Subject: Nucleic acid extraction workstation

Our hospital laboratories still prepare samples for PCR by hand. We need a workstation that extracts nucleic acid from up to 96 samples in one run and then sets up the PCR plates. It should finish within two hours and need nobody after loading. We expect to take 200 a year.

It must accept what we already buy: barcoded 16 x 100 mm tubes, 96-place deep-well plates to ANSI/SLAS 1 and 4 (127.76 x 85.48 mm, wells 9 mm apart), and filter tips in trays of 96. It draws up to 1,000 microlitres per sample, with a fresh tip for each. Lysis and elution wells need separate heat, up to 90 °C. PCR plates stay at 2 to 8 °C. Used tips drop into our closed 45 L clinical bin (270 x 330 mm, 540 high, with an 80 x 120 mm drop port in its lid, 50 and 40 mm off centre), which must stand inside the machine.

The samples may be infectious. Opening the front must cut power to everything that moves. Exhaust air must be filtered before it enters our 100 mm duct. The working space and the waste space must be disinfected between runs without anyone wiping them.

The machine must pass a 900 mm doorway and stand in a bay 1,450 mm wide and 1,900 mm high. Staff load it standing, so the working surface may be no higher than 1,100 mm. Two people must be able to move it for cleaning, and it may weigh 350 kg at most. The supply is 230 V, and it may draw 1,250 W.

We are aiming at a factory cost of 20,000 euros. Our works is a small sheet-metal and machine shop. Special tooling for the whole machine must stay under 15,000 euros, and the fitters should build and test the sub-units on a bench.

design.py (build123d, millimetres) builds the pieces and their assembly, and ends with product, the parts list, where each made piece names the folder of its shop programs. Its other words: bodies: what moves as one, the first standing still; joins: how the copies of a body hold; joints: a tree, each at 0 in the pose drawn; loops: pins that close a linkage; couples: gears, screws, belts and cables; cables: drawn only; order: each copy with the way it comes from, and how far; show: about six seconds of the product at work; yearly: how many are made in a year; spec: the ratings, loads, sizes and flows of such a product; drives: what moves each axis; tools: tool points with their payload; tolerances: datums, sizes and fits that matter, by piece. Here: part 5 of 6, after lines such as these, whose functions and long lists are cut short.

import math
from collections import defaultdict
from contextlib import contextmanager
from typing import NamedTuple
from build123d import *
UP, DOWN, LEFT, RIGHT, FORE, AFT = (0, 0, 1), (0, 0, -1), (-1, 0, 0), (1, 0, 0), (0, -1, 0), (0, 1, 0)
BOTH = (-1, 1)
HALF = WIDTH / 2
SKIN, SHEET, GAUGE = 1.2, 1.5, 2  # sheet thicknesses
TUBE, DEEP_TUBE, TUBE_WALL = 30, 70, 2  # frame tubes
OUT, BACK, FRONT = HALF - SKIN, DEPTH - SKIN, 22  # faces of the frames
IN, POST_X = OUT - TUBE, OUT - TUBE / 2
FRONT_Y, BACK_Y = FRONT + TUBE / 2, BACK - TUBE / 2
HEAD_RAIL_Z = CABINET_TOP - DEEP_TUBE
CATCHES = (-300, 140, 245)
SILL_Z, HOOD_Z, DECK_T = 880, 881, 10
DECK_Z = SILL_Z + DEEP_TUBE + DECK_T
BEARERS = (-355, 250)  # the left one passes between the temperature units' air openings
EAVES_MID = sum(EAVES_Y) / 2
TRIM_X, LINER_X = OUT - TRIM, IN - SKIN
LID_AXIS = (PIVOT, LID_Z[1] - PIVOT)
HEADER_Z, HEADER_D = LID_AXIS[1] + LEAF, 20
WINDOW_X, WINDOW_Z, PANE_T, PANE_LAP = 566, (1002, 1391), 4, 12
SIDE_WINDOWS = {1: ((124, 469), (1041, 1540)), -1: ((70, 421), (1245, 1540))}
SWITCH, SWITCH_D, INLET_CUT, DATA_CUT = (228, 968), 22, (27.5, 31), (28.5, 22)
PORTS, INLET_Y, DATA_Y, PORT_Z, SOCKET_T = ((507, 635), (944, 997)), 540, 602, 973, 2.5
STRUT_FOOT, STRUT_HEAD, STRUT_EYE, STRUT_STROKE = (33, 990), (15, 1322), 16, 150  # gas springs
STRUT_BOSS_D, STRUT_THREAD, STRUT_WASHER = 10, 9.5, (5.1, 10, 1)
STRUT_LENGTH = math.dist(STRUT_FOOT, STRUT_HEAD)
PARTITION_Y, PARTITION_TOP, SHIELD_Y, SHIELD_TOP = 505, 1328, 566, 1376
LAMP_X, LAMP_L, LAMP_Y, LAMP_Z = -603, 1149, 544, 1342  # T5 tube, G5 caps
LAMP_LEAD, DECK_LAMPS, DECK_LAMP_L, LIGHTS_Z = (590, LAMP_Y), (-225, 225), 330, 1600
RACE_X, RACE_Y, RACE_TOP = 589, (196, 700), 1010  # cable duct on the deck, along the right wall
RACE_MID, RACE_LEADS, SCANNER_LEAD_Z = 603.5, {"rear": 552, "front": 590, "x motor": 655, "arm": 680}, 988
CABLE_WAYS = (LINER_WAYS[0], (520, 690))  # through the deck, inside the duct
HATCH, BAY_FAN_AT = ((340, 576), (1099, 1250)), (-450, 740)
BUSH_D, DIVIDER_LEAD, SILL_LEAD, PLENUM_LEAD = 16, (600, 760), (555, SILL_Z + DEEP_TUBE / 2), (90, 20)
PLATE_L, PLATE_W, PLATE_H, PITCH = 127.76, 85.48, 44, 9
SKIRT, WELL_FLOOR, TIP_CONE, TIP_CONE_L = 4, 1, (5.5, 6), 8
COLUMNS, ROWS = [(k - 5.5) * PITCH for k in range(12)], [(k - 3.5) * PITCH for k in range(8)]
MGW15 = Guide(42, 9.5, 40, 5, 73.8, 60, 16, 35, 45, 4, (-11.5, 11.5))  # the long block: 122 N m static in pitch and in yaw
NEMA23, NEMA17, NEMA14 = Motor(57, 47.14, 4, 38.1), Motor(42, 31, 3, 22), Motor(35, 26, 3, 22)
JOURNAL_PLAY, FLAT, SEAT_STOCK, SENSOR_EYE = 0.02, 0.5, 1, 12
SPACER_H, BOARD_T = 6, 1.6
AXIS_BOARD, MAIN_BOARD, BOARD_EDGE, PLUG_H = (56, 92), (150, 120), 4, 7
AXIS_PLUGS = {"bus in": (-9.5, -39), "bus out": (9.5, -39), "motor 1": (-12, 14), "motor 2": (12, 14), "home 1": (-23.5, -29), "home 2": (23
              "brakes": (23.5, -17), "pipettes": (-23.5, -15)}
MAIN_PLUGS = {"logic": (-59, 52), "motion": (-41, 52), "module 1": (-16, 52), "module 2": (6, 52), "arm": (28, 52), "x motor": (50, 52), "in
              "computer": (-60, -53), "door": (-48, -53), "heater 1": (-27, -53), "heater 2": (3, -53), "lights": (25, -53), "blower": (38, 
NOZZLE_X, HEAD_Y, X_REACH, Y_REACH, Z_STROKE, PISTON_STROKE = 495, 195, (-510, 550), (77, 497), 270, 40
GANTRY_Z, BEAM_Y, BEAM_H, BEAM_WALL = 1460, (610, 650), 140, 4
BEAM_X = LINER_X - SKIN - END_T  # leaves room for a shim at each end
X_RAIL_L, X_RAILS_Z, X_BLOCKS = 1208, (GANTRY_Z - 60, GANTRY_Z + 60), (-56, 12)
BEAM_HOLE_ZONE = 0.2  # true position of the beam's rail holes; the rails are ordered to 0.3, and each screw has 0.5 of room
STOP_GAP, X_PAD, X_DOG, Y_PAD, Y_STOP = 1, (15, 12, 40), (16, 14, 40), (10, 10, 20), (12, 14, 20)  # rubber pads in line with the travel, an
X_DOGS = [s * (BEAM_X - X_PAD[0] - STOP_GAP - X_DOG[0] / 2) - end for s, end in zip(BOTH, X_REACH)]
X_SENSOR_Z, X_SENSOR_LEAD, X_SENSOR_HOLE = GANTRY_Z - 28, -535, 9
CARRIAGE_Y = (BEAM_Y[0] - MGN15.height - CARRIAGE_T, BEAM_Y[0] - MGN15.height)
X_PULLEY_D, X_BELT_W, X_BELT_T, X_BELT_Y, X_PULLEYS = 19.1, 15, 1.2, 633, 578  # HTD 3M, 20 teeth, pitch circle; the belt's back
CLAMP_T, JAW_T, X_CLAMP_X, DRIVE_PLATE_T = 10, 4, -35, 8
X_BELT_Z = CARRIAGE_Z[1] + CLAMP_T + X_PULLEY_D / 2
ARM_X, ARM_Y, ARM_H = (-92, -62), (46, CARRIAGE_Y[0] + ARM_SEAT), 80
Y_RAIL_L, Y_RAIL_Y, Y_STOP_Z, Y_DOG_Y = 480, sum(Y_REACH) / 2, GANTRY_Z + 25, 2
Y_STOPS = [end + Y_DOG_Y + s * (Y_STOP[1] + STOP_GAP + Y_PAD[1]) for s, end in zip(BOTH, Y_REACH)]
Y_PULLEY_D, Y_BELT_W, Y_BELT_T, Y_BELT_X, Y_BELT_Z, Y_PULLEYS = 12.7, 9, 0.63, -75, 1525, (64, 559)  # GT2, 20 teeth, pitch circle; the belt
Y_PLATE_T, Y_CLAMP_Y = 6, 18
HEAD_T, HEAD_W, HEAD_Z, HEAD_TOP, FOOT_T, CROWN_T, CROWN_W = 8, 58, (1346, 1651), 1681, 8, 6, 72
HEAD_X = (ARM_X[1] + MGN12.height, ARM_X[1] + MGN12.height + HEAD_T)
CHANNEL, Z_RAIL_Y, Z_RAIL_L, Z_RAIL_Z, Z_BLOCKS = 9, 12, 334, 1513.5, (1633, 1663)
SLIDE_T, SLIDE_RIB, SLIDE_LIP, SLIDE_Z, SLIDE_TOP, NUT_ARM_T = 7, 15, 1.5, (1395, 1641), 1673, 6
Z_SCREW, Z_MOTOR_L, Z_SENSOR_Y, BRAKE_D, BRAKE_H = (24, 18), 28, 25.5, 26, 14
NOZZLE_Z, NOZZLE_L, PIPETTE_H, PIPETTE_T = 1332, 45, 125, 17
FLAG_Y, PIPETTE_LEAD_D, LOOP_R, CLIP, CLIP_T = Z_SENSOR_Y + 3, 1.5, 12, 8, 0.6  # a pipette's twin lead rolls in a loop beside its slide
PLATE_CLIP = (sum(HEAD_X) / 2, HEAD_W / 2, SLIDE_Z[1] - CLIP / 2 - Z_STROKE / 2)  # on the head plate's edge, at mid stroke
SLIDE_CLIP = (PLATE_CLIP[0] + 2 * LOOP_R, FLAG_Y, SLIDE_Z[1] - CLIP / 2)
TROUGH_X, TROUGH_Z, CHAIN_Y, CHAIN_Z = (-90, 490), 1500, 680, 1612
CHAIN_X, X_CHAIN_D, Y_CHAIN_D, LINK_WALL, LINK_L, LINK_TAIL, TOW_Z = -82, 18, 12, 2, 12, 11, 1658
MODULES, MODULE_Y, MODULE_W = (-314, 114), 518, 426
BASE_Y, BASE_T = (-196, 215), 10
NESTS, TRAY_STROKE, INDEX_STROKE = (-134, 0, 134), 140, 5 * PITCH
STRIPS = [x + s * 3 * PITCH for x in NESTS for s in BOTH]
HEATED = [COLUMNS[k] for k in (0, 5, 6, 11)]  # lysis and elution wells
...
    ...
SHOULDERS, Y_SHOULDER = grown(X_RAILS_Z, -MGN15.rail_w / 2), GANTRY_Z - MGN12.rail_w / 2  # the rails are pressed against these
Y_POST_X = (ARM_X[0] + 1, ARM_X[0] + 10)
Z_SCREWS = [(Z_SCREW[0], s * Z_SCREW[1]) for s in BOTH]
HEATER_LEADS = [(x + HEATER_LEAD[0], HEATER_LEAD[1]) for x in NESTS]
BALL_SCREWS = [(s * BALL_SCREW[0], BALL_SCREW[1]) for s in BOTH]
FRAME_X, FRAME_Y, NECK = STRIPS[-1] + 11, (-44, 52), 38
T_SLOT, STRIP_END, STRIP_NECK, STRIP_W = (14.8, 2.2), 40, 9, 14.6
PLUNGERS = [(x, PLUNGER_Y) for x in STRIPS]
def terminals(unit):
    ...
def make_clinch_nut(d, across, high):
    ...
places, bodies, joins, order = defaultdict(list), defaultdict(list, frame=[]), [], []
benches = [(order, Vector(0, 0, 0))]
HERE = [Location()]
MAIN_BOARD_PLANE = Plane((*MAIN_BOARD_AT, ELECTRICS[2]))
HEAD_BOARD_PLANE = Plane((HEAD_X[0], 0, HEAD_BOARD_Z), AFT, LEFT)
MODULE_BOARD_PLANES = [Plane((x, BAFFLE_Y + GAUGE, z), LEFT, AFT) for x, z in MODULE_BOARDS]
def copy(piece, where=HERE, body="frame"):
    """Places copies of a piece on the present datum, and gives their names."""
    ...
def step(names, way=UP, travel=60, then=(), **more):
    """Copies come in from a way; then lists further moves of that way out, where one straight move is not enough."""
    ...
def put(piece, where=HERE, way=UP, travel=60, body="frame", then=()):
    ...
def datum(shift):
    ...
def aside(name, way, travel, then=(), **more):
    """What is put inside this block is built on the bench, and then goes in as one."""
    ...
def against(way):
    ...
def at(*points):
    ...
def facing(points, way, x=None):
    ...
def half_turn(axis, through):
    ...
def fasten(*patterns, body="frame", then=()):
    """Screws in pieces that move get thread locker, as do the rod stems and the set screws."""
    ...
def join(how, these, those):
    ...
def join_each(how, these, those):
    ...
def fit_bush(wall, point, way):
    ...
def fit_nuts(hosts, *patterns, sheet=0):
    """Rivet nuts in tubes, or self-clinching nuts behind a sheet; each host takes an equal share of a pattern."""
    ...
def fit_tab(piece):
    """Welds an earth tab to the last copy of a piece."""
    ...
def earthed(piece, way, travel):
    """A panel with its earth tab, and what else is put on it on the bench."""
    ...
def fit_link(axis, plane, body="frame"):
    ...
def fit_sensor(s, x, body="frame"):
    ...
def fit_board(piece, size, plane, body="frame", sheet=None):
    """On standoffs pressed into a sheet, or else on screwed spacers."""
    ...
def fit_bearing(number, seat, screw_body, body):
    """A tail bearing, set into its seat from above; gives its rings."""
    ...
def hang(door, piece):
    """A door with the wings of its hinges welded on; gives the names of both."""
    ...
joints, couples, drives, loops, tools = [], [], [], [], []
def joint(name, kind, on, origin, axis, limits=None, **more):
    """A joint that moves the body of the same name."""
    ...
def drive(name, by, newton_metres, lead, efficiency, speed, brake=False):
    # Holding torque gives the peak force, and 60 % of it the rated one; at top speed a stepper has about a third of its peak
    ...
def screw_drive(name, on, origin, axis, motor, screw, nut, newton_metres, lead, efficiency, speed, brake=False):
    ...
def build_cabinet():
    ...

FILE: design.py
def build_hood_frame():
    with aside("hood weldment", UP, 100):  # MIG
        front_sill = put("Front sill")
        sills = put("Side sill", at(*((s * POST_X, 0, 0) for s in BOTH)), UP, 80)
        rear_sill = put("Rear sill", travel=80)
        fit_tab("Rear sill")
        bearers = put("Deck bearer", at(*((x - BEARERS[1], 0, 0) for x in BEARERS)))
        front = put("Left hood post") + put("Right hood post")
        for s, post in zip(BOTH, front):
            join("weld", [post], put("Strut boss", facing([(s * IN, *STRUT_FOOT)], (s, 0, 0)), (s, 0, 0), 40))
        rear = put("Left gantry post") + put("Right gantry post")
        header = put("Door header", way=FORE)
        eaves = put("Eaves rail", [half_turn("z", (0, EAVES_MID, 0)), Location()])
    join("weld", sills + bearers, front_sill + rear_sill)
    join("weld", header, front)
    for posts in (front, rear):
        join_each("weld", posts * 2, sills + eaves)
    fasten(HOOD_SCREWS)
    fit_nuts(front_sill + rear_sill + bearers, DECK_SCREWS)
    fit_nuts(front_sill, INTERLOCK_SCREWS, STOP_STUDS)
    fit_nuts(rear + rear_sill, HOOD_BACK)
    fit_nuts(eaves, HOOD_TOP)
    fit_nuts(header, hinge_screws("front door"), DECK_LAMP_SCREWS)
    for s, front_post, rear_post in zip(BOTH, front, rear):
        fit_nuts([front_post], LINER_SCREWS[s])
        fit_nuts([rear_post], END_SCREWS[s])
    for y, way in ((FRONT, FORE), (FRONT + TUBE, AFT)):
        fit_bush(front_sill, *upright([SILL_LEAD], y), way)
    deck = put("Deck", way=FORE, travel=760)
    fasten(DECK_SCREWS)
    join("press", deck, put("Dowel", at(*(Vector(base) + Vector(p) - Vector(0, 0, 8) for base in MODULE_DATUMS for p in DOWELS)), UP, 20))
    join("glue", deck, put("Cable collar", at(*COLLARS), UP, 20))
    for s, hand in zip(BOTH, ("Left", "Right")):
        put(f"{hand} edge post", way=FORE)
        fasten(EDGE_SCREWS[s])
        put(f"{hand} top band")
        fasten(BAND_SCREWS[s])
        with aside(f"{hand.lower()} liner", (-s, 0, 0), 40):
            wall = put(f"{hand} liner")
            if s > 0:
                fit_tab("Right liner")
                fit_nuts(wall, RACE_SCREWS, sheet=SKIN)
            fit_nuts(wall, PARTITION_TIES[s], sheet=SKIN)
            join("glue", wall, put(f"{hand} pane", way=(s, 0, 0)))  # panes and trim plates are bonded with acrylic foam tape, drawn without thickness
        fasten(LINER_SCREWS[s])
        with aside(f"{hand.lower()} side", (s, 0, 0), 50):
            panel = put(f"{hand} hood side")
            join("weld", panel, put("Weld bush", facing(BUSH_SCREWS[s].points, (s, 0, 0)), (-s, 0, 0)))  # stud-welded
            middle = Pos(s * (POST_X + PANE_T / 2), *(sum(limits) / 2 for limits in SIDE_WINDOWS[s]))
            join("weld", panel, put(f"{hand} reveal", [middle, middle * Rot(180, 0, 0)], (-s, 0, 0)))  # tacked
            if s > 0:
                fit_tab("Right hood side")
                fit_nuts(panel, PORT_SCREWS, sheet=SKIN)
                join("glue", panel, put("Window surround", way=RIGHT) + put("Switch bezel", way=RIGHT))
                put("Port plate", way=RIGHT)
                put("Mains inlet", at((HALF + GAUGE, INLET_Y, PORT_Z)), RIGHT)
                put("Data socket", at((HALF + GAUGE, DATA_Y, PORT_Z)), RIGHT)
                fasten(PORT_SCREWS)
                put("Power switch", facing([(HALF + GAUGE, *SWITCH)], RIGHT), RIGHT)
                put("Switch nut", facing([(OUT, *SWITCH)], RIGHT), LEFT)
        fasten(BUSH_SCREWS[s])
    with earthed("Cable duct", LEFT, 40) as duct:
        for y in RACE_LEADS.values():
            fit_bush(duct, (RACE_MID, y, RACE_TOP), UP)
        fit_bush(duct, (RACE_MID, RACE_Y[0], SCANNER_LEAD_Z), FORE)
        fit_bush(duct, (RACE_X, *LANE_LEAD), LEFT)
    fasten(RACE_SCREWS)


def build_module(k):
    tray, index, sleeves, rods = (f"{name} {k}" for name in ("tray", "index", "sleeves", "rods"))
    column_x, tray_y = INDEX_STROKE / 2, -TRAY_STROKE
    put("Module base")
    put("Tray rail", facing([(s * TRAY_RAIL_X, -TRAY_STROKE / 2, BASE_T) for s in BOTH], UP, AFT))
    fasten(TRAY_RAIL_SCREWS)
    put("Block 12", facing([(s * TRAY_RAIL_X, tray_y, BASE_T) for s in BOTH], UP, AFT), FORE, 60, tray)
    put("Buffer", at(*TRAY_BUFFERS), UP, 20)
    fit_sensor(TRAY_SENSOR, AFT)

    with datum((0, tray_y, 0)):
        joint(tray, "slide", "frame", (TRAY_RAIL_X, 0, BASE_T + 5), AFT, (0, TRAY_STROKE))
        put("Riser", at(*((s * TRAY_RAIL_X, 0, 0) for s in BOTH)), body=tray)
        with aside(tray, UP, 40):
            join("snap", put("Tray", body=tray), put("Tray bush", facing(level(HEATER_LEADS, TRAY_Z), DOWN), DOWN, 15, tray))
            with datum((0, TRAY_NUT_Y, TRAY_Z - NUT_DROP)):
                put("Nut block", way=DOWN, body=tray)
                tray_nut = put("Lead nut", way=FORE, body=tray)
                fasten(LEAD_NUT_SCREWS, body=tray)
            fasten(TRAY_NUT_BLOCK, body=tray)
        fasten(RISER_SCREWS, body=tray)
        with aside(f"heaters {k}", UP, 40):
            put("Insulator", body=tray)
            put("Foil heater", at(*((x, 0, 0) for x in NESTS)), body=tray)
            bars = put("Heating bar", at(*((x + dx, 0, NEST_Z + FOIL_T) for x in NESTS for dx in HEATED)), body=tray)
            fasten(BAR_SCREWS, body=tray)
        put("Plate locator", [Pos(x, 0, 0) * Rot(0, 0, turn) for turn in (0, 180) for x in NESTS], body=tray)
        fasten(LOCATOR_SCREWS, body=tray)
    with aside(f"baffle {k}", AFT, 200):
        baffle = put("Baffle")
        fit_bush(baffle, *upright([BAFFLE_LEADS], BAFFLE_Y), FORE)
        place = facing([(0, BAFFLE_Y + GAUGE, TRAY_Z - NUT_DROP)], FORE, RIGHT)
        motor, screw = copy("Feed motor", place), copy("Tray screw", place, f"{tray} screw")
        step(motor + screw, AFT, 200)
        fasten(TRAY_MOTOR_SCREWS)
        for plane in MODULE_BOARD_PLANES:
            fit_board("Axis board", AXIS_BOARD, plane, sheet=baffle)
    screw_drive(tray, "frame", place[0].position, AFT, motor, screw, tray_nut, 0.4, LEAD, 0.55, 100)
    fasten(BAFFLE_SCREWS)

    put("Index rail", at(*((0, y, BASE_T) for y in INDEX_RAILS)))
    fasten(INDEX_RAIL_SCREWS)  # these and the tray's rails are set with a dial gauge, from the base's dowel holes
    put("Block 12", at(*((column_x, y, BASE_T) for y in INDEX_RAILS)), RIGHT, 60, index)
    put("Buffer", at(*INDEX_BUFFERS), UP, 20)
    fit_sensor(INDEX_SENSOR, AFT)
    with datum((column_x, 0, 0)):
        joint(index, "slide", "frame", (0, INDEX_RAILS[0], BASE_T + 5), RIGHT, (-INDEX_STROKE, 0))
        with aside(f"column {k}", UP, 40):
            plate = put("Index plate", body=index)
            rings = {s: fit_bearing(688, (*point, COLUMN_Z[0]), f"{name} screw", index) for s, point, name in zip(BOTH, BALL_SCREWS, (rods, sleeves))}
            join("press", plate, put("Dowel", at(*(Vector(p) - Vector(0, 0, 8) for p in COLUMN_DOWELS)), UP, 20, index))
            put("Column", body=index)
            seat = Plane((*INDEX_NUT, COLUMN_Z[0] + NUT_DROP), FORE, DOWN)
            put("Nut block", [seat.location], body=index)
            index_nut = put("Lead nut", [seat.location], RIGHT, 20, index)
            fasten(LEAD_NUT_SCREWS._replace(way=LEFT, points=[seat.from_local_coords(p) for p in LEAD_NUT_SCREWS.points]), COLUMN_SCREWS, INDEX_NUT_BLOCK, body=index)
            fit_sensor(LIFT_SENSORS, UP, index)
        fasten(INDEX_BLOCK_SCREWS, body=index)
        put("Lift rail", facing([(0, COLUMN_Y[0], LIFT_RAIL_Z)], FORE, UP), FORE, 20, index)
        fasten(LIFT_RAIL_SCREWS, body=index, then=[(0, -MGW15.rail_h, 0), (0, 0, COLUMN_Z[1])])
        nuts = {}
        for s, name, z, piece, screws in ((1, sleeves, SLEEVE_Z - BRACKET_Z[1], "Sleeve", SLEEVE_SCREWS), (-1, rods, ROD_Z + LIFT_T + BRACKET_Z[1], "Rod", ROD_SCREWS)):
            put("Lift block", facing([(0, COLUMN_Y[0], z)], FORE, UP), UP, COLUMN_Z[1] + 40 - z, name)
            with aside(name, UP, COLUMN_Z[1] + 40 - z):
                carrier = put("Sleeve frame" if s > 0 else "Rod carrier", body=name)
                place = Pos(0, LIFT_Y, z) * Rot(0, 90 - 90 * s, 0)
                with aside(f"{name} bracket", (0, 0, -s), 20):
                    bracket = put("Lift bracket", [place], body=name)
                    join("press", bracket, put("Dowel", [place * Pos(x, y, BRACKET_Z[1] - 8) for x, y in LIFT_DOWELS], (0, 0, s), 20, name))
                fasten(screws, body=name)
                nuts[s] = put(f"{piece} nut", at((s * BALL_SCREW[0], BALL_SCREW[1], BALL_NUT_SCREWS[s].points[0][2])), UP, 40, name)
                fasten(BALL_NUT_SCREWS[s], body=name)
                if s > 0:
                    join("rests", put("Sleeve strip", at(*((x, 0, SLEEVE_Z + LIP_T) for x in STRIPS)), FORE, 100, name), carrier)
                    put("Ball plunger", at(*level(PLUNGERS, SLEEVE_Z + LIP_T + T_SLOT[1])), UP, 10, name)  # set on the first strips
                else:
                    stems = put("Rod stem", at(*level(RODS, ROD_Z)), DOWN, 10, name)
                    sheaths = put("Rod tube", at(*level(RODS, ROD_Z)), DOWN, 10, name)
                    join_each("glue", sheaths * 2, stems + put("Rod magnet", at(*level(RODS, ROD_Z - ROD_L)), DOWN, MAGNET_L + 5, name))
            fasten(moved(BRACKET_SCREWS, (0, LIFT_Y, z)), body=name, then=[(-s * 2 * NECK, 0, 0), (0, 0, COLUMN_Z[1])])
        joint(sleeves, "slide", index, (0, COLUMN_Y[0] - 5, SLEEVE_Z - BRACKET_Z[1]), UP, SLEEVE_RANGE)
        joint(rods, "slide", index, (0, COLUMN_Y[0] - 5, ROD_Z + BRACKET_Z[1]), UP, (-ROD_STROKE, 0), after={sleeves: SLEEVE_RANGE[0]})
        tools.append({"on": carrier[0], "at": list(benches[-1][1] + Vector(0, 0, ROD_Z - ROD_L)), "payload_kg": 0.1})
        with aside(f"lift motors {k}", UP, LIFT_SCREW_L + 10):
            put("Column cap", body=index)
            for s, name, piece, screws, torque, speed in ((1, sleeves, "Sleeve", SLEEVE_MOTOR_SCREWS, 1.2, 200), (-1, rods, "Rod", ROD_MOTOR_SCREWS, 0.5, 80)):
                place = facing([(s * BALL_SCREW[0], BALL_SCREW[1], COLUMN_Z[1] + CAP_T)], DOWN, AFT)
                motor, screw = copy(f"{piece} motor", place, index), copy(f"{piece} screw", place, f"{name} screw")
                step(motor + screw, UP, LIFT_SCREW_L + 10)
                fasten(screws, body=index)
                join_each("glue", rings[s], screw + plate)  # low-strength retaining compound
                screw_drive(name, index, place[0].position, UP, motor, screw, nuts[s], torque, BALL_LEAD, 0.9, speed, brake=True)
        fasten(CAP_SCREWS, body=index)
    with aside(f"index motor {k}", LEFT, 120):
        put("Index bracket")
        place = facing([(INDEX_MOTOR_X, INDEX_NUT[1], COLUMN_Z[0] + NUT_DROP)], RIGHT, UP)
        motor, screw = copy("Feed motor", place), copy("Index screw", place, f"{index} screw")
        step(motor + screw, LEFT, 100)
        fasten(INDEX_MOTOR_SCREWS)
    screw_drive(index, "frame", place[0].position, RIGHT, motor, screw, index_nut, 0.4, LEAD, 0.55, 50)
    fasten(INDEX_FOOT_SCREWS)
    plates = put("Deep-well plate", at(*((x, tray_y, PLATE_Z) for x in NESTS)), body=tray)
    join_each("rests", [plate for plate in plates for _ in HEATED], bars)


def fit_belt_drive(axis, on, motor_plane, idler_plane, belt_plane, screws, sizes, turn, newton_metres, speed):
    """Motor, pulley, idler and belt of a gantry axis."""
    name, way = axis.lower(), tuple(motor_plane.z_dir)
    width, flange, set_screw = sizes
    motor, shaft = copy(f"{axis} motor", [motor_plane.location], on), copy(f"{axis} rotor", [motor_plane.location], f"{name} rotor")
    step(motor + shaft, against(way), 35)
    fasten(screws, body=on)
    wheel = motor_plane.offset((belt_plane.origin - motor_plane.origin).dot(motor_plane.z_dir))
    pulley = put(f"{axis} pulley", [wheel.location], way, 30, f"{name} rotor")
    seat = wheel.from_local_coords(set_screw_seat(width, flange - (set_screw == 8)))
    put(f"Set screw M3x{set_screw}", facing([seat], wheel.y_dir), tuple(wheel.y_dir), 10, f"{name} rotor")
    idler = idler_plane.offset((belt_plane.origin - idler_plane.origin).dot(idler_plane.z_dir))
    wheels = step(copy(f"{axis} idler", [idler.location], f"{name} idler") + copy(f"{axis} idler stud", [idler_plane.location], on), tuple(idler_plane.z_dir), 12)[:1] + pulley
    loop = copy(f"{axis} belt", [belt_plane.location], on)
    benches[-1][0].append({"put": loop, "in_place": "wound"})
    joint(f"{name} rotor", "hinge", on, motor_plane.origin, way)
    joint(f"{name} idler", "hinge", on, idler.origin, way)
    couples.append({"follows": f"{name} rotor", "drive": name, "ratio": 360 / turn, "between": [f"{axis} belt jaw-1"] + pulley, "belt": loop[0]})
    couples.append({"follows": f"{name} idler", "drive": f"{name} rotor", "between": wheels, "belt": loop[0]})
    drive(name, motor + shaft, newton_metres, turn, 0.95, speed)

def build_head(plate):
    put("Z rail", facing([(HEAD_X[1], s * Z_RAIL_Y, Z_RAIL_Z) for s in BOTH], RIGHT, UP), RIGHT, 20, "y")
    fasten(Z_RAIL_SCREWS, body="y")
    fit_sensor(Z_SENSORS, UP, "y")
    fit_board("Axis board", AXIS_BOARD, HEAD_BOARD_PLANE, "y")
    put("Chain bracket", way=LEFT, travel=20, body="y")
    fasten(TOW_SCREWS, body="y")
    fit_link("Y", Y_LINKS["head"], "y")
    with aside("head foot", DOWN, 20):
        foot = put("Head foot", body="y")
        rings = [fit_bearing(684, (*point, HEAD_Z[0]), f"z{k} screw", "y") for k, point in enumerate(Z_SCREWS, 1)]
        tails = [at((*point, HEAD_Z[0])) for point in Z_SCREWS]
        for k, tail in enumerate(tails, 1):
            step(copy("Brake hub", tail, f"z{k} screw") + copy("Z brake", tail, "y"), UP, 20)
        fasten(BRAKE_SCREWS, body="y")
    fasten(FOOT_SCREWS, body="y")
    nuts = []
    for k, s in enumerate(BOTH, 1):
        z, piston, tip = f"z{k}", f"piston {k}", (0, s * CHANNEL, NOZZLE_Z)
        for height in Z_BLOCKS:
            put("Block 9", facing([(HEAD_X[1], s * Z_RAIL_Y, height)], RIGHT, UP), UP, 70, z)
        with aside(f"channel {k}", RIGHT, 3, [(0, 0, 360)]):
            slide = put("Z slide" if s > 0 else "Front Z slide", body=z)
            pipette = step(copy("Pipette", at(tip), z) + copy("Piston", at(tip), piston), RIGHT)
            put("Nut arm", HERE if s > 0 else [half_turn("x", (0, 0, SLIDE_Z[1] + NUT_ARM_T / 2))], body=z)
            fasten(PIPETTE_SCREWS[s], NUT_ARM_SCREWS[s], body=z)
        fasten(*Z_BLOCK_SCREWS[s], body=z)
        nuts.append(put("Z nut", at((*Z_SCREWS[k - 1], SLIDE_Z[1])), DOWN, 15, z))
        fasten(Z_NUT_SCREWS[s], body=z)
        for host, (x, y, height), body in ((plate, PLATE_CLIP, "y"), (slide, SLIDE_CLIP, z)):
            join("glue", host, put("Lead clip", facing([(x, s * y, height)], (0, s, 0), RIGHT), (0, s, 0), 10, body))
        joint(z, "slide", "y", (HEAD_X[1] + 4, s * Z_RAIL_Y, Z_BLOCKS[0]), UP, (-Z_STROKE, 0))
        joint(piston, "slide", z, (0, s * CHANNEL, NOZZLE_Z + 80), UP, (0, PISTON_STROKE))
        drive(piston, pipette, 0.02, 2, 0.4, 20)
        tools.append({"on": pipette[0], "at": list(benches[-1][1] + Vector(tip)), "payload_kg": 0.1})
    with aside("z motors", UP, Z_SCREW_L + 10):
        put("Head crown", body="y")
        for k, point in enumerate(Z_SCREWS):
            place = facing([(*point, HEAD_Z[1] + CROWN_T)], DOWN, LEFT)
            motor, screw = copy("Z motor", place, "y"), copy("Z screw", place, f"z{k + 1} screw")
            step(motor + screw, UP, Z_SCREW_L + 10)
            join_each("glue", rings[k], screw + foot)  # low-strength retaining compound
            screw_drive(f"z{k + 1}", "y", place[0].position, UP, motor, screw, nuts[k], 0.1, LEAD, 0.6, 250, brake=True)
        fasten(Z_MOTOR_SCREWS, body="y")
    fasten(CROWN_SCREWS, body="y")


def build_gantry():
    arm, head = (NOZZLE_X, 0, 0), (0, HEAD_Y, 0)
    beam = put("X beam")
    for y, way in zip(BEAM_Y, (FORE, AFT)):
        join("snap", put("Beam bush", facing([(X_SENSOR_LEAD, y, X_SENSOR_Z)], way), way, 10), beam)
    put("X rail", facing([(0, BEAM_Y[0], z) for z in X_RAILS_Z], FORE, RIGHT), FORE)
    fasten(X_RAIL_SCREWS)
    for x in X_BLOCKS:
        put("Block 15", facing([(NOZZLE_X + x, BEAM_Y[0], z) for z in X_RAILS_Z], FORE, RIGHT), RIGHT, 220, "x")
    fit_sensor(X_SENSOR, RIGHT)
    ends = put("Beam end", [half_turn("y", (0, 0, GANTRY_Z))], LEFT) + put("Beam end", way=RIGHT)
    for s, end in zip(BOTH, ends):
        join("glue", [end], put("X stop pad", at((s * (BEAM_X - X_PAD[0] / 2), (CARRIAGE_Y[1] + BEAM_Y[0]) / 2, GANTRY_Z)), (-s, 0, 0), 10))
    for piece in ("X idler plate", "X motor plate", "Chain trough"):
        put(piece, way=AFT, travel=110)
    fasten(*BEAM_ENDS.values(), *X_PLATE_SCREWS.values(), TROUGH_SCREWS)
    fit_link("X", X_LINKS["trough"])
    with datum(arm):
        joint("x", "slide", "frame", (X_BLOCKS[0], BEAM_Y[0] - 5, X_RAILS_Z[0]), RIGHT, [x - NOZZLE_X for x in X_REACH])
        with aside("arm", FORE, 40):
            put("Carriage", body="x")
            put("Y arm", way=FORE, body="x")
            fasten(ARM_SCREWS, body="x")
            dogs = [(x, 0, 0) for x in X_DOGS]
            put("X dog", at(*dogs), AFT, 20, "x")
            fasten(moved(X_DOG_SCREWS, *dogs), body="x")
        fasten(X_BLOCK_SCREWS, body="x")
        put("X belt clamp", body="x")
        fasten(X_CLAMP_SCREWS, body="x")
    fit_belt_drive("X", "frame", Plane((-X_PULLEYS, BEAM_Y[1] + DRIVE_PLATE_T, X_BELT_Z), UP, FORE),
                   Plane((X_PULLEYS, BEAM_Y[1], X_BELT_Z), RIGHT, FORE), Plane((0, X_BELT_Y, X_BELT_Z), RIGHT, FORE), X_MOTOR_SCREWS, (X_BELT_W, 24, 8), X_TURN, 1.2, 600)
    with datum(arm):
        put("X belt jaw", travel=2, body="x", then=[(-90, 0, 0), (0, -80, 0)])
        fasten(X_JAW_SCREWS, body="x")
        put("Y rail", facing([(ARM_X[1], Y_RAIL_Y, GANTRY_Z)], RIGHT, AFT), RIGHT, 20, "x")
        fasten(Y_RAIL_SCREWS, body="x")
        put("Block 12", facing([(ARM_X[1], HEAD_Y, GANTRY_Z)], RIGHT, AFT), FORE, 200, "y")
        stops = put("Y stop", [plane.location for plane in Y_STOP_PLANES], RIGHT, 20, "x")
        fasten(laid(Y_STOP_SCREWS, *Y_STOP_PLANES), body="x")
        for s, stop, y in zip(BOTH, stops, Y_STOPS):
            join("glue", [stop], put("Y stop pad", at((ARM_X[1] + Y_STOP[0] / 2, y - s * (Y_STOP[1] + Y_PAD[1]) / 2, Y_STOP_Z)), (0, -s, 0), 10, "x"))
        fit_sensor(Y_SENSOR, AFT, "x")
        put("Y idler post", body="x")
        put("Y motor plate", way=RIGHT, travel=20, body="x")
        fasten(Y_IDLER_SCREWS, Y_PLATE_SCREWS, body="x")
        fit_belt_drive("Y", "x", Plane((ARM_X[1] + Y_PLATE_T, Y_PULLEYS[1], Y_BELT_Z), DOWN, LEFT), Plane((Y_POST_X[1], Y_PULLEYS[0], Y_BELT_Z), AFT, RIGHT),
                       Plane((Y_BELT_X, sum(Y_PULLEYS) / 2, Y_BELT_Z), AFT, LEFT), Y_MOTOR_SCREWS, (Y_BELT_W, 16, 6), Y_TURN, 0.5, 400)
        with datum(head):
            joint("y", "slide", "x", (ARM_X[1] + 5, 0, GANTRY_Z), AFT, [y - HEAD_Y for y in Y_REACH])
            with aside("head plate", RIGHT, 30):
                plate = put("Head plate", body="y")
                put("Y stop", [Y_DOG_PLANE.location], LEFT, 20, "y")
                fasten(laid(Y_STOP_SCREWS, Y_DOG_PLANE), body="y")
            fasten(Y_BLOCK_SCREWS, body="y")
            put("Y belt clamp", travel=130, body="y")
            put("Y belt jaw", way=DOWN, travel=2, body="y", then=[(-30, 0, 0)])
            fasten(Y_CLAMP_SCREWS, Y_JAW_SCREWS, body="y")
            build_head(plate)
        put("Chain carrier", body="x")
        put("Shroud", way=FORE, travel=560, body="x")
        fasten(CARRIER_SCREWS, SHROUD_LEFT, SHROUD_RIGHT, body="x")
        fit_link("X", X_LINKS["carrier"], "x")
        fit_link("Y", Y_LINKS["carrier"], "x")
    return ends


def build_cooler(k):
    with aside(f"cooler chassis {k}", UP, 20):
        fit_nuts(put("Cooler chassis"), *CASE_SCREWS.values(), sheet=SHEET)
        put("Cooler fan", [Pos(0, 0, SHEET) * Rot(-90, 0, 0)])
        fasten(FAN_SCREWS)
    put("Sink post", at(*level(SINK_POSTS, SHEET)), UP, 12)
    with aside(f"air box {k}", UP, 100):
        box = put("Air box")
        join("snap", box, put("Sealing grommet", facing(upright(BOX_LEADS, AIR_BOX[1][0]), FORE), FORE, 10))
        sink = put("Heat sink", way=DOWN, travel=100)
        fasten(SINK_SCREWS)
    fasten(BOX_SCREWS)
    join("glue", sink, put("Peltier element", at(*((0, s * PCR_Y, SINK_TOP) for s in BOTH))))  # thermal adhesive
    join("glue", box, put("Block insulation"))
    put("PCR block", at((0, -2 * PCR_Y, 0), (0, 0, 0)))
    fasten(PCR_SCREWS)
    with aside(f"cooler case {k}", UP, 130):
        case = put("Cooler case")
        join("glue", case, put("Display bezel", way=FORE) + step(copy("Display") + copy("Display key"), AFT, 10)[:1])
    fasten(*CASE_SCREWS.values())
    join("rests", put("Cooler lid"), case)  # taken off by hand for a run


def furnish_deck():
    for k, point in enumerate(COOLER_DATUMS, 1):
        with datum(point):
            build_cooler(k)
    with datum(*on_deck(CHUTE_AT)):
        with aside("chute", UP, 320):
            chute = put("Chute")
            join("weld", chute, put("Chute collar"))  # TIG
        join("clamp", ["Port seal-1"], chute)
        fasten(CHUTE_SCREWS)
    with datum(*on_deck(RACK_AT)):
        put("Rack post", at(*((x, y, 0) for x, y, _ in RACK_SCREWS.points)), UP, 12)
        rack = put("Vial rack")
        fasten(RACK_SCREWS)
        top = RACK_POST_H + RACK[2]
        join("rests", put("Vial", at(*level(VIALS, top))) + put("Reagent trough", at((0, TROUGH_Y, top))), rack)
    for colour, point in zip(("Blue", "Yellow"), CARRIER_DATUMS):
        with datum(point):
            carrier = put("Tip carrier")
            fasten(CARRIER_FEET)
            trays = copy(f"{colour} tip tray", at(*((0, y, CARRIER[2]) for y in TIP_TRAYS)))
            step(trays + copy(f"{colour} tray tips", at(*((0, y, CARRIER[2] + TIP_TRAY_H - 8) for y in TIP_TRAYS))), UP, 100)
            join("rests", trays, carrier)
    with datum((0, 0, DECK_Z)):
        lanes = put("Lane plate")
        fasten(LANE_SCREWS)
        with aside("lane stop", UP, 30):
            stop = put("Lane stop")
            put("Lane sensor", facing([(x, LANE_END + SENSOR_SET, LATCH_Z) for x in LANES], AFT), AFT, 15)
        fasten(LANE_STOP_SCREWS)
        for k, x in enumerate(LANES, 1):
            with datum((x, LANE_Y, LANE_T)):
                with aside(f"sample rack {k}", FORE, 380):
                    rack = put("Sample rack")
                    join("magnet", put("Rack magnet", facing(MAGNET_STUD.points, AFT), AFT, 10), stop)
                join("rests", rack, lanes)
                join("rests", put("Sample tube", at(*((0, y, SAMPLE_RACK[2] - SAMPLE_DEPTH) for y in SAMPLES))), rack)
    with datum(*on_deck(SCANNER_AT)):
        with aside("scanner", UP, 40):
            bracket = put("Scanner bracket")
            join("glue", bracket, put("Scanner mirror", [Rot(0, 0, 45)], LEFT, 10))
            put("Scanner", way=FORE, travel=10)
            fasten(SCANNER_SCREWS)
        fasten(SCANNER_FOOT)


def build_exhaust():
    with aside("plenum", AFT, 260):
        floor, plenum, front, back = put("Plenum floor"), put("Plenum"), put("Plenum front", way=FORE), put("Plenum back", way=AFT)
        join("weld", plenum + floor, front + back)  # TIG, airtight
        join("weld", plenum, floor + put("Weld bush", facing(HEPA_SCREWS.points, DOWN)))  # the bushes set the gasket's squeeze
        join("weld", back, put("Spigot", way=AFT))
        join("snap", front, put("Sealing grommet", facing(upright([PLENUM_LEAD], -PLENUM[1] / 2 - GAUGE), FORE), FORE, 10))
        put("Blower", at((0, PLENUM[1] / 2, PLENUM[2] / 2)), FORE, 40, then=[(0, 0, PLENUM[2])])
        fasten(BLOWER_SCREWS)
    fasten(PLENUM_SCREWS)
    step(copy("HEPA filter") + copy("Filter gasket"), UP, 3, [(0, 220, 0)])
    fasten(HEPA_SCREWS)


def close_hood():
    put("Deck lamp", at(*((x, FRONT + HEADER_D / 2, HEADER_Z) for x in DECK_LAMPS)), DOWN, 15)
    fasten(DECK_LAMP_SCREWS)
    put("Door stop", facing(STOP_STUDS.points, FORE), FORE, 15)
    put("Door switch", way=FORE)
    fasten(INTERLOCK_SCREWS)
    door = "front door"
    with aside(door, FORE, 60):
        (leaf, wings), angles = hang(door, "Front door"), []
        for s in BOTH:
            with aside("right stiffener" if s > 0 else "left stiffener", AFT, 30):
                angle = put("Door stiffener", [Pos(s * LINER_X, 0, LID_MID) * Rot(0, 90 - 90 * s, 0)], body=door)
                join("weld", angle, put("Weld nut", facing([(s * (LINER_X + GAUGE), *STRUT_HEAD)], (s, 0, 0), UP), (s, 0, 0), 10, door))
            angles += angle
        join("weld", leaf, angles)  # spot welds
        join("weld", put("Door rail", way=AFT, body=door), angles + wings)  # TIG
        join("glue", leaf, put("Front pane", way=AFT, body=door) + put("Door magnet", way=AFT, body=door))
        put("Grip", way=FORE, body=door)
        fasten(GRIP_SCREWS, body=door)
    for point in hinge_screws(door).points:
        fasten(hinge_screws(door)._replace(points=[point]), then=[(0, 0, -110), (-point[0] / 2, 100, 0)])
    along = (Vector(0, *STRUT_HEAD) - Vector(0, *STRUT_FOOT)).normalized()
    for k, s in enumerate(BOTH, 1):
        seat, inward, clear_of_header = s * (LINER_X - STRUT_WASHER[2]), (-s, 0, 0), [(0, 15, 0), (0, 0, 92), (0, 45, 0)]
        x, eyes = seat - s * STRUT_EYE / 2, ((STRUT_FOOT, "frame"), (STRUT_HEAD, door))
        for eye, body in eyes:
            put("Strut washer", facing([(s * LINER_X, *eye)], inward), inward, 25, body, clear_of_header)
        place = facing([(x, *STRUT_FOOT)], along, RIGHT)
        strut = step(copy("Strut tube", place, f"strut {k}") + copy("Strut rod", place, f"strut rod {k}"), inward, 20, clear_of_header)
        for eye, body in eyes:
            put("Strut pin", facing([(seat, *eye)], inward), inward, 27, body, clear_of_header)  # with thread locker
        joint(f"strut {k}", "hinge", "frame", (x, *STRUT_FOOT), RIGHT)
        joint(f"strut rod {k}", "slide", f"strut {k}", Vector(x, *STRUT_FOOT) + along * (STRUT_LENGTH - 50), along)
        loops.append({"between": [f"strut rod {k}", door], "at": [x, *STRUT_HEAD], "axis": list(RIGHT)})
    joint(door, "hinge", "frame", (0, *LID_AXIS), LEFT, (0, 100), holds_by=strut)  # shut, the springs lie past centre and the stops' magnets hold it
    with aside("fascia", FORE, 160):
        fascia = put("Fascia")
        fit_nuts(fascia, SEAM_SCREWS, sheet=SKIN)
        join("glue", fascia, put("Chamber light", facing([(x, SKIN, LIGHTS_Z) for x in DECK_LAMPS], FORE, RIGHT), AFT, 15))
        light = put("Status light", way=AFT, travel=30)
        join("glue", light, fascia + put("Light guide", way=FORE))
    for s in BOTH:
        fasten(FASCIA_SCREWS[s], then=[(-s * 40, 0, 0), (0, 0, -10), (0, 200, 0)])
    put("Roof")
    for s in BOTH:
        fasten(ROOF_SCREWS[s], then=[(-s * 40, 0, 0), (0, 0, -60)])
    fasten(SEAM_SCREWS, then=[(0, 0, -60)])
    with earthed("Hood back", AFT, 160) as back:
        fit_nuts(back, HATCH_SCREWS, sheet=SKIN)
    put("Filter hatch", way=AFT)
    with earthed("Cabinet back", AFT, 60):
        put("Cooler fan", at(*upright([BAY_FAN_AT], BACK)), FORE)  # draws the temperature units' heat out of the cabinet
        fasten(BAY_FAN_SCREWS)
    fasten(HOOD_BACK, HOOD_TOP, HATCH_SCREWS, CABINET_BACK)


build_cabinet()
build_hood_frame()
for number, origin in enumerate(MODULE_DATUMS, 1):
    with datum(origin):
        with aside(f"module {number}", UP, 800):
            build_module(number)
        fasten(BASE_SCREWS)
        put("Module cover", travel=310)
        fasten(COVER_SCREWS)
with aside("partition", UP, 760):
    partition = put("Partition")
    fit_nuts(partition, LAMP_SCREWS, SHIELD_SCREWS, sheet=SHEET)
fasten(PARTITION_SCREWS, *PARTITION_TIES.values())
put("Lamp shield")
step(copy("UV tube") + copy("Lamp holder", at((LAMP_X - 5, LAMP_Y, 0), (LAMP_X + LAMP_L + 5, LAMP_Y, 0))))
fasten(LAMP_SCREWS, SHIELD_SCREWS)
fit_bush(partition, (*LAMP_LEAD, PARTITION_TOP), UP)
with datum(*on_deck(FILTER_AT)):
    build_exhaust()
furnish_deck()
with aside("gantry", AFT, 10, [(0, 0, 400)]):
    beam_ends = build_gantry()
put("Beam shim", [half_turn("y", (0, 0, GANTRY_Z)), Location()], UP, 320)
for s, beam_end in zip(BOTH, beam_ends):
    join("press", [beam_end], put("Dowel", facing([(x + s * 3, y, z) for x, y, z in END_DOWELS[s]], (-s, 0, 0)), (-s, 0, 0), 20))
fasten(*END_SCREWS.values())
close_hood()


# ================================================================ cables
# Mains, 100-240 V, rated 1250 W (fuse T6.3 A at 230 V, T12.5 A at 100 V): inlet > two-pole switch > filter > three supplies,
#   all behind screwed panels. Earth: inlet > its own lug on the tray; a second lug > a tab on each frame and on each panel round
#   the mains wiring, the right liner and the cable duct among them. The doors and all that moves carry 24 V only.
# Interlock: both contacts of the door switch feed the safety relay. Its first path cuts the motion rail and its second the feed of
#   all UV lamps, each by two force-guided contacts in series, whatever the controller does. The brakes close without power.
# Motion rail, 24 V 13 A (motion supply; 9 A drawn at most) > 2 x 1.5 mm2 > safety relay > 30 A plug on the main board > a fuse
#   for each of four bus cables (1 mm2, with CAN; 10 A plugs).
#   "x motor" bus, 4 A fuse: X motor (3 A; driver and encoder built in), which also reads the X home sensor.
#   "arm" bus, 5 A fuse, by the X chain: Y motor (1.5 A; driver and encoder built in) with the Y home sensor; by the Y chain: the
#   head's axis board, for the Z motors (0.7 A), both Z brakes (0.2 A each), the Z home sensors and the pipettes (0.5 A each;
#   drivers and sensors built in).
#   "module" buses, 5 A fuse each: right axis board for tray and index motors (1.2 A) and their home sensors; left axis board for
#   the sleeve motor (2 A), the rod motor (1.5 A), their brakes (0.3 A each) and the two lift sensors.
#   Each axis board has two TMC2660 (2.8 A; 0.9 W each at 2 A, into its planes), whose stall and heat flags the controller reads,
#   and fuses for its thin leads: sensors 0.25 A, brakes 1 A, pipettes 1.5 A. The lifts enter wells and sleeves at a third of
#   their current (sleeves 230 N: on an outer strip 28 N m of pitch and 52 of yaw, together 0.65 of what their block bears), and
#   stop on a stall.
# Heat rail, 24 V 31 A (heat supply; 27 A drawn) > feed and return as two single cores of 6 mm2 on ring lugs (good for 40 A; they
#   rise 9 K) > the bars of the fuse block > four 10 A fuses, each with a cable of 2 x 1 mm2 or more: a dual solid-state relay for
#   each module, one channel for its lysis circuits and one for its elution circuits (3.75 A each), switched by the main board,
#   which reads all twelve thermistors through the same cables; each temperature unit's controller (6 A), which feeds its two
#   Peltier elements and its fan.
# Logic rail, 24 V 8 A (logic supply): computer (1.7 A; scanner and data socket on its ports) and main board (7 A fuse), whose
#   MOSFETs switch the lights (0.7 A), the blower with the cabinet's fan (1.75 A) and, behind the safety relay and a 4 A fuse, the
#   UV lamps: rear tube and waste lamp (2 A), deck lamps (1.4 A). The waste lamp also lies in series with the contact in the
#   catch of the middle door, the only one that opens on its bay. The six lane sensors have an input each, and a 0.25 A fuse.
cables = []


def run(d, body, corners):
    """Stations along straight lengths of cable, with a bend of 3.2 diameters' radius at each corner."""
    points = [benches[-1][1] + Vector(p) for p in corners]
    ways = [(b - a).normalized() for a, b in zip(points, points[1:])]
    stations = [(points[0], ways[0])]
    for p, before, after in zip(points[1:], ways, ways[1:]):
        reach = 3.2 * d * math.tan(math.radians(before.get_angle(after)) / 2)
        stations += [(p - before * reach, before), (p + after * reach, after)]
    return [[body, list(p), list(way)] for p, way in [*stations, (points[-1], ways[-1])]]


def cable(d, *corners, body="frame", then=(), finish="#3a3a3a rubber"):
    """A cable on one body; then gives the next body and the corners there, with a free loop between the two."""
    cables.append({"d": d, "finish": finish, "through": run(d, body, corners) + (run(d, then[0], then[1:]) if then else [])})


def twin(d, apart, *corners, **more):
    """Two leads side by side."""
    for shift in ((0, 0, 0), apart):
        with datum(shift):
            cable(d, *corners, **more)


def over(start, end, z):
    """From one point up or down to a height, across, and on to another."""
    return [start, (*tuple(start)[:2], z), (*tuple(end)[:2], z), end]


def plug(plane, place, out=0):
    return plane.from_local_coords((*place, SPACER_H + BOARD_T + PLUG_H + out))

def lead(plane, name, out):
    """The first length of a cable from a plug of an axis board."""
    return [plug(plane, AXIS_PLUGS[name]), plug(plane, AXIS_PLUGS[name], out)]


def main(name):
    return Vector(ELECTRICS_DATUM) + plug(MAIN_BOARD_PLANE, MAIN_PLUGS[name])


def terminal(name, k, number=0):
    return Vector(ELECTRICS_DATUM) + Vector(*UNITS[name].places[number], ELECTRICS[2]) + Vector(terminals(UNITS[name])[k]) - Vector(0, 0, 4)


def here(point):
    """A point of the housing, seen from the present datum."""
    return Vector(point) - benches[-1][1]


UNDER_DECK, HEAT_CORE_D = SILL_Z + 15, 5.5


def chain_ends(d, fixed, moving, shift):
    """A drag chain's straight lengths, out of its fixed end link and into its moving one."""
    def straight(plane):
        return [plane.from_local_coords((x, 0, d / 2 + LINK_WALL)) for x in (0, 20)]

    return straight(fixed), [p + Vector(shift) for p in reversed(straight(moving))]


X_CHAIN = chain_ends(X_CHAIN_D, *X_LINKS.values(), (NOZZLE_X, 0, 0))
Y_CHAIN = chain_ends(Y_CHAIN_D, *Y_LINKS.values(), (0, HEAD_Y, 0))


def out_of_duct(source, bush, offset, across, top):
    """From a plug across the mains bay at a height, and up through the deck and one of the duct's bushes."""
    return over(main(source), (RACE_MID + offset[0], RACE_LEADS[bush] + offset[1], top), across)


def wire_cabinet():
    earth, bond = (Vector(ELECTRICS_DATUM) + Vector(p) + Vector(-11, 0, 5) for p in EARTH_SCREWS.points)
    inlet, switch = HALF + GAUGE - 24, HALF + GAUGE - 26
    cable(6, (inlet, INLET_Y, PORT_Z - 1), (RACE_MID, INLET_Y, PORT_Z - 1), (RACE_MID, SWITCH[0], SWITCH[1] + 4), (switch, SWITCH[0], SWITCH[1] + 4))
    cable(6, (switch, SWITCH[0], SWITCH[1] - 4), *over((RACE_MID, SWITCH[0], SWITCH[1] - 4), terminal("Mains filter", 0), 400))
    cable(3, (inlet, INLET_Y, PORT_Z + 7), *over((611, INLET_Y, PORT_Z + 7), earth, 420), finish="#9fc42c rubber")
    by_way_of = {"Right hood side": [(597, 530, 988), (626, 530, 988)], "Hood back": [(RACE_MID + 4, RACE_LEADS["x motor"], 1040)]}
    for k, (piece, (point, way)) in enumerate(EARTH_TABS.items()):
        tip, clear_of_it = (Vector(point) + Vector(way) * out for out in (10, 22))
        first, *rest = [*by_way_of.get(piece, []), clear_of_it, tip]
        cable(3, *over(bond, first, 300 - 5 * k), *rest, finish="#9fc42c rubber")
    cable(5, (628, DATA_Y, PORT_Z), *over((611, DATA_Y + 20, PORT_Z), terminal("Box PC", 0), 380))
    for k, supply in enumerate(("Motion supply", "Logic supply", "Heat supply")):
        cable(6, *over(terminal("Mains filter", 2), terminal(supply, 0), 250 + 8 * k))
    for d, start, end, z in ((6, terminal("Motion supply", 6), terminal("Safety relay", 0), 280), (6, terminal("Safety relay", 1), main("motion"), 290),
                             (5, terminal("Logic supply", 6), main("logic"), 215), (5, terminal("Logic supply", 7), terminal("Box PC", 1), 225),
                             (HEAT_CORE_D, terminal("Heat supply", 6), terminal("Fuse block", 0), 212), (HEAT_CORE_D, terminal("Heat supply", 4), terminal("Fuse block", 5), 220),
                             (3, terminal("Box PC", 2), main("computer"), 235),
                             (3, terminal("Safety relay", 2), main("door"), 243), (3, terminal("Safety relay", 4), main("interlock"), 262), (3, terminal("Safety relay", 5), main("interlock"), 268)):
        cable(d, *over(start, end, z))
    for k in range(2):
        cable(6, *over(terminal("Fuse block", 1 + k), terminal("Heater relay", 0, k), 198 + 7 * k))
        cable(3, *over(terminal("Heater relay", 3, k), main(f"heater {k + 1}"), 185 + 5 * k))
    x, y, z = WASTE_LAMP.points[1]
    cable(4, main("UV"), (*tuple(main("UV"))[:2], z), (x + 60, *DIVIDER_LEAD), (x - 20, *DIVIDER_LEAD), (x - 20, y - 10, z))
    lead_z = BAY_FAN_AT[1] + 16
    cable(4, *over(main("blower"), (-340, BACK - 45, lead_z + 40), UNDER_DECK), (-365, BACK - 12, lead_z), (BAY_FAN_AT[0] + FAN[0] / 2, BACK - 12, lead_z))
    catch, start = Vector(CATCHES[1], FRONT_Y + 8, HEAD_RAIL_Z - SKIN - 8), WASTE_LAMP.points[0]
    cable(3, (x - 20, start[1] + 10, z), (x - 20, 90, z), catch + Vector(0, 25, 0), catch)
    x, z = SILL_LEAD
    cable(4, (530, 11, z), (x, 11, z), (x, 90, z), (*tuple(terminal("Safety relay", 3))[:2], z), terminal("Safety relay", 3))


def wire_hood():
    lamp_end, lane, lamp_y, lamp_z = LAMP_X + LAMP_L + 10, LINER_X - 6, FRONT + HEADER_D / 2, HEADER_Z - 16
    cable(4, *out_of_duct("UV", "rear", (-2.5, 0), 460, 1250), (*LAMP_LEAD, 1300), (*LAMP_LEAD, LAMP_Z + 2), (lamp_end, LAMP_Y, LAMP_Z + 2))
    cable(4, *out_of_duct("lights", "front", (-2.5, -2), 470, 1060), (lane, 578, 1150), (lane, 578, 1570), (lane, 60, 1570), (605, 8, 1550), (605, 6, 1483), (575, 6, 1483))
    cable(4, *out_of_duct("lights", "front", (2.5, -2), 476, 1060), (lane, 583, 1150), (lane, 583, LIGHTS_Z - 18), (lane, 50, LIGHTS_Z - 18), (590, 5, LIGHTS_Z), (395, 5, LIGHTS_Z))
    cable(4, (55, 5, LIGHTS_Z), (-55, 5, LIGHTS_Z))
    end = DECK_LAMP_L / 2 - 9
    cable(4, *out_of_duct("deck UV", "front", (0, 2.5), 490, 1060), (lane, 588, 1150), (lane, 588, 1576), (lane, 62, 1576), (lane, 62, lamp_z), (608, lamp_y, lamp_z), (DECK_LAMPS[1] + end, lamp_y, lamp_z))
    cable(4, (DECK_LAMPS[1] - end, lamp_y, lamp_z), (DECK_LAMPS[0] + end, lamp_y, lamp_z))
    x, y = FILTER_AT[0] + PLENUM_LEAD[0], FILTER_AT[1] - PLENUM[1] / 2
    cable(4, *out_of_duct("blower", "rear", (2.5, 0), 484, 1050), (582, y - 22, 1050), (x, y - 22, 1050), (x, y - 22, DECK_Z + 20), (x, y + 150, DECK_Z + 20), (x, y + 150, DECK_Z + 60),
          (FILTER_AT[0] + BLOWER[0] / 2, y + 150, DECK_Z + 60))
    x, y = RACE_MID - 2, SCANNER_AT[1] + SCANNER_Y - SCANNER[1] / 2
    cable(4, *over(terminal("Box PC", 3), (x, CABLE_WAYS[0][0] + 9, SCANNER_LEAD_Z), 500), (x, y, SCANNER_LEAD_Z), (x, y, DECK_Z + SCANNER_Z - SCANNER[2] / 2))
    for k, lane_x in enumerate(LANES):  # the sensors' leads lie in two rows of three
        across, up = 2.2 * (k % 3 - 1), 2.2 * (k // 3 - 0.5)
        y, z, drop = LANE_LEAD[0] - across, LANE_LEAD[1] + up, (RACE_MID + across, CABLE_WAYS[1][0] + 5 + up)
        cable(2, (lane_x, LANE_END + SENSOR_SET + LANE_SENSOR[1], DECK_Z + LATCH_Z), (lane_x, y, DECK_Z + LATCH_Z), (RACE_X - 15, y, z), (drop[0], y, z), *over((*drop, z), main("lanes"), 440 + up))


def wire_cooler(k):
    back, gap, (feed, z), (fan_x, _) = 24 + SKIN - COOLER[1] / 2, SINK_TOP + GAUGE + 1, *BOX_LEADS
    start, below, front, under = here(terminal("Fuse block", 2 + k)), UNDER_DECK - DECK_Z - 7 * k, AIR_BOX[1][0] - 19, BEZEL_Z - 22
    cable(5, start, (start.X, start.Y, below), (feed, start.Y, below), (feed, -78, below), (feed, -78, z), (feed, front, z), (feed, front, under))
    twin(1.6, (2, 0, 0), (20, back, gap), (20, -PCR_Y - PELTIER[0] / 2, gap))
    twin(1.6, (2, 0, 0), (28, back, gap), (28, -12, gap), (18, 6, gap), (18, PCR_Y - PELTIER[0] / 2, gap))
    cable(4, (fan_x, front, under), (fan_x, front, z), (fan_x, -FAN[0] / 2, z))


def wire_module(k):
    lifts, feeds = MODULE_BOARD_PLANES
    tray, index, shift, below = f"tray {k}", f"index {k}", INDEX_STROKE / 2, UNDER_DECK - DECK_Z + 7 * k
    (hole_x, hole_y), (gate_x, gate_z), motor_z = MODULE_CABLES, BAFFLE_LEADS, COLUMN_Z[1] + CAP_T
    bus = plug(feeds, AXIS_PLUGS["bus in"])
    cable(6, *over(here(main(f"module {k}")), (hole_x + 4, hole_y, bus.Z), below), bus)
    cable(4, *lead(feeds, "bus out", 14), (130, 90, 62), (-130, 90, 62), *lead(lifts, "bus in", 14)[::-1])
    cable(4, *lead(feeds, "motor 2", 22), (122, 97, TRAY_Z - NUT_DROP), (26, 95, TRAY_Z - NUT_DROP))
    cable(4, *lead(feeds, "motor 1", 120), (-138, 196, 165), (-138, INDEX_NUT[1], 110), (-138, INDEX_NUT[1], 68))
    cable(2.5, (130, -131, 13.5), (130, 10, 13.5), (gate_x + 3.5, 42, gate_z), (gate_x + 3.5, 82, gate_z), (163, 87, 60), *lead(feeds, "home 1", 10)[::-1])
    cable(2.5, (80, 179, 13.5), (80, 190, 13.5), (117, 190, 13.5), *lead(feeds, "home 2", 113)[::-1])
    sleeve_plug, rod_plug = (BALL_SCREW[0], 153.5, motor_z + SLEEVE_MOTOR_L - 7), (-BALL_SCREW[0], 146, motor_z + ROD_MOTOR_L - 7)
    for name, d, out, aside_by, (x, y, z) in (("motor 1", 4, 30, -2, sleeve_plug), ("motor 2", 4, 38, -2, rod_plug), ("brakes", 2.5, 46, 3, sleeve_plug), ("brakes", 2.5, 50, 3, rod_plug)):
        start = lead(lifts, name, out)
        cable(d, *start, start[1] + Vector(0, 0, 70), then=(index, (shift - 60, 185, z - 45), (shift + x + aside_by, 185, z), (shift + x + aside_by, y, z)))
    for name, (x, y, z) in zip(("home 1", "home 2"), LIFT_SENSORS.points):
        start = lead(lifts, name, 85)
        cable(2.5, *start, start[1] + Vector(0, 0, 25), then=(index, (shift - 45, 166, z + SENSOR_LEAD), (shift + x, 166, z + SENSOR_LEAD), (shift + x, y - 3.5, z + SENSOR_LEAD), (shift + x, y - 3.5, z + 19)))
    x, y = HEATER_LEAD[0], HEATER_LEAD[1] - TRAY_STROKE
    for zone, d in ((1, -2.1), (2, 2.1)):  # lysis, elution
        cable(4, *over(here(terminal("Heater relay", zone, k - 1)), (hole_x - 4, hole_y + d, gate_z + d), below - 21 + d), (gate_x - 2.5, 84, gate_z + d), (gate_x - 2.5, 40, gate_z + d),
              then=(tray, (x + d, y - 40, 22), (x + d, y, 22), (x + d, y, NEST_Z)))
    for nest in NESTS[::2]:
        twin(2, (0, -2, 0), *over((x, y - 3.5, NEST_Z), (x + nest, y - 3.5, NEST_Z), TRAY_Z - 3), body=tray)


def wire_gantry():
    x_plug, y_plug = (-X_PULLEYS, BEAM_Y[1] + DRIVE_PLATE_T + 73, X_BELT_Z + 33.5), (NOZZLE_X - 3, Y_PULLEYS[1], Y_BELT_Z - 26)
    cable(6, *out_of_duct("x motor", "x motor", (-2, 0), 520, 1340), (530, 728, 1420), (-520, 728, 1420), *over((-520, 728, 1560), x_plug, 1630)[1:])
    y = BEAM_Y[0] - 3.5
    cable(2.5, (X_SENSOR.points[0][0] + 19, y, X_SENSOR_Z), (X_SENSOR_LEAD, y, X_SENSOR_Z), (X_SENSOR_LEAD, 720, X_SENSOR_Z), *over((X_SENSOR_LEAD, 720, 1560), x_plug, 1622)[1:])
    (_, leaves), (_, arrives) = X_CHAIN
    side, top = NOZZLE_X - 101, arrives.Z
    cable(8, *out_of_duct("arm", "arm", (-1.5, 0), 540, 1400), (-130, CHAIN_Y, 1400), (-130, CHAIN_Y, leaves.Z), leaves, then=("x", *X_CHAIN[1]))
    cable(X_CHAIN_D, *X_CHAIN[0], then=("x", *X_CHAIN[1]), finish="black plastic")
    cable(4, arrives, (side, CHAIN_Y, top), (side, 590, top), (NOZZLE_X + 26, 590, top), (NOZZLE_X + 26, y_plug[1], 1590), (NOZZLE_X + 26, y_plug[1], 1478), (*y_plug[:2], 1478), y_plug, body="x")
    with datum((NOZZLE_X, 0, 0)):
        x, z = ARM_X[1] + 3.5, GANTRY_Z - 20
        cable(2.5, (x, Y_SENSOR.points[0][1] + 19, z), (x, 500, z), (x, y_plug[1], 1425), (-3, y_plug[1], 1425), here(y_plug), body="x")
        bus, turn = plug(HEAD_BOARD_PLANE, AXIS_PLUGS["bus in"]) + Vector(0, HEAD_Y, 0), Y_CHAIN[1][1] - Vector(0, 32, 0)
        cable(5, here(arrives), (-101, CHAIN_Y, top), (-101, 560, top), (-101, 560, 1510), (-101, 236, 1510), (-101, 236, Y_CHAIN[0][0].Z), (CHAIN_X, 264, Y_CHAIN[0][0].Z), Y_CHAIN[0][1], body="x",
              then=("y", Y_CHAIN[1][0], turn, (turn.X, turn.Y, bus.Z), bus))
        cable(Y_CHAIN_D, *Y_CHAIN[0], body="x", then=("y", *Y_CHAIN[1]), finish="black plastic")
    with datum((NOZZLE_X, HEAD_Y, 0)):
        plane, top, sensor_z = HEAD_BOARD_PLANE, HEAD_Z[1] + CROWN_T + Z_MOTOR_L - 7, Z_SENSORS.points[0][2] - 5
        for k, s in enumerate(BOTH, 1):
            y = s * Z_SCREW[1]
            cable(4, *lead(plane, f"motor {k}", 14), (-78, s * 46, 1600), (-70, s * 46, top), (-14, s * 46, top), (-14, y, top), (Z_SCREW[0] - NEMA14.side / 2 - 5, y, top), body="y")
            twin(1.3, (0, s * 1.5, 0), *lead(plane, "brakes", 7), (-71, s * 42, 1584), (44, s * 42, 1590), (44, y, 1560), (44, y, HEAD_Z[0] + 9), (Z_SCREW[0] + BRAKE_D / 2, y, HEAD_Z[0] + 9), body="y")
            cable(2, *lead(plane, f"home {k}", 7), *((x, s * v, sensor_z - 9) for x, v in ((-71, 39), (-37.5, 39), (-37.5, Z_SENSOR_Y))), (-37.5, s * Z_SENSOR_Y, sensor_z), body="y")
            fixed, moving = (Vector(x, s * (v + CLIP_T + PIPETTE_LEAD_D / 2), z - CLIP / 2) for x, v, z in (PLATE_CLIP, SLIDE_CLIP))  # the loop hangs from the clips' lower ends
            socket = (-3, s * CHANNEL, NOZZLE_Z + NOZZLE_L + PIPETTE_H + 6)
            twin(PIPETTE_LEAD_D, (0, s * PIPETTE_LEAD_D, 0), *lead(plane, "pipettes", 6), (-70, s * 33, 1590), (fixed.X, s * 33, 1590), (fixed.X, fixed.Y, 1560), fixed, body="y",
                 finish="#e8e8e8 plastic", then=(f"z{k}", *over(moving, (socket[0], moving.Y, moving.Z), SLIDE_Z[1] + 5), (*socket[:2], moving.Z), socket))


wire_cabinet()
wire_hood()
wire_gantry()
for number, (cooler, module) in enumerate(zip(COOLER_DATUMS, MODULE_DATUMS), 1):
    with datum(cooler):
        wire_cooler(number)
    with datum(module):
        wire_module(number)


def both(**values):
    return {f"{name} {k}": value for name, value in values.items() for k in (1, 2)}


def visit(x, y, seconds):
    return {"move": {"x": x - NOZZLE_X, "y": y - HEAD_Y}, "seconds": seconds}


def nozzles(z, seconds=0.4, **more):
    return {"move": {"z1": z - NOZZLE_Z, "z2": z - NOZZLE_Z, **both(**more)}, "seconds": seconds}


TIP_MOUTHS = DECK_Z + CARRIER[2] + TIP_TRAY_H + 4
show = [visit(CARRIERS[0] + PITCH / 2, CARRIER_Y + TIP_TRAYS[1] + PITCH / 2, 0.6), nozzles(TIP_MOUTHS - TIP_CONE_L + 1), nozzles(NOZZLE_Z),
        visit(LANES[3], LANE_Y, 0.5), nozzles(1110), nozzles(1105, 0.3, piston=PISTON_STROKE), nozzles(NOZZLE_Z),
        visit(MODULES[1] + COLUMNS[0], MODULE_Y - TRAY_STROKE + PITCH / 2, 0.7), nozzles(1120), nozzles(1125, 0.3, piston=0), nozzles(NOZZLE_Z),
        {"move": {**both(tray=TRAY_STROKE), "x": COOLERS[0] - NOZZLE_X, "y": COOLER_Y - HEAD_Y}, "seconds": 1},
        *({"move": both(sleeves=z), "seconds": 0.2} for z in (SLEEVE_RANGE[0], -35, SLEEVE_RANGE[0])),
        {"move": both(rods=-ROD_STROKE), "seconds": 0.5},
        {"move": both(sleeves=0, rods=-ROD_STROKE - SLEEVE_RANGE[0]), "seconds": 0.4},
        {"move": {**both(index=-INDEX_STROKE), "x": CHUTE_AT[0] - NOZZLE_X, "y": CHUTE_AT[1] - HEAD_Y}, "seconds": 0.6},
        {"move": {**both(sleeves=SLEEVE_RANGE[0], rods=-ROD_STROKE), "z1": -200, "z2": -200}, "seconds": 0.5}]


tolerances = {"X beam": {"datums": [[0, BEAM_Y[0], X_RAILS_Z[0]], [0, BEAM_Y[0] - SEAT_STOCK / 2, SHOULDERS[0]], [BEAM_X, sum(BEAM_Y) / 2, GANTRY_Z]],
                         "features": [{"at": list(p), "d": X_RAIL_SCREWS.d, "position": BEAM_HOLE_ZONE} for p in X_RAIL_SCREWS.along(2)]}}


def copies(name, shape):
    return [place * shape for place in places[name]]


if __name__ == "__main__":
    assembly = Compound(children=[
        *copies("Cabinet rail", make_cabinet_rail()),  # Cabinet rail
        *copies("Cabinet front post", make_cabinet_front_post()),  # Cabinet front post
        *copies("Cabinet side rail", make_cabinet_side_rail()),  # Cabinet side rail
        *copies("Cabinet rear post", make_cabinet_rear_post()),  # Cabinet rear post
        *copies("Castor pad", make_castor_pad()),  # Castor pad
        *copies("Mullion", make_mullion()),  # Mullion
        *copies("Door jamb", make_door_jamb()),  # Door jamb
        *copies("Cabinet floor", make_cabinet_floor()),  # Cabinet floor
        *copies("Bin pan", make_bin_pan()),  # Bin pan
        *copies("Bay wall", make_bay_wall()),  # Bay wall
        *copies("Clinch nut M4", make_clinch_nut(4, 7.9, 2)),  # Clinch nut M4
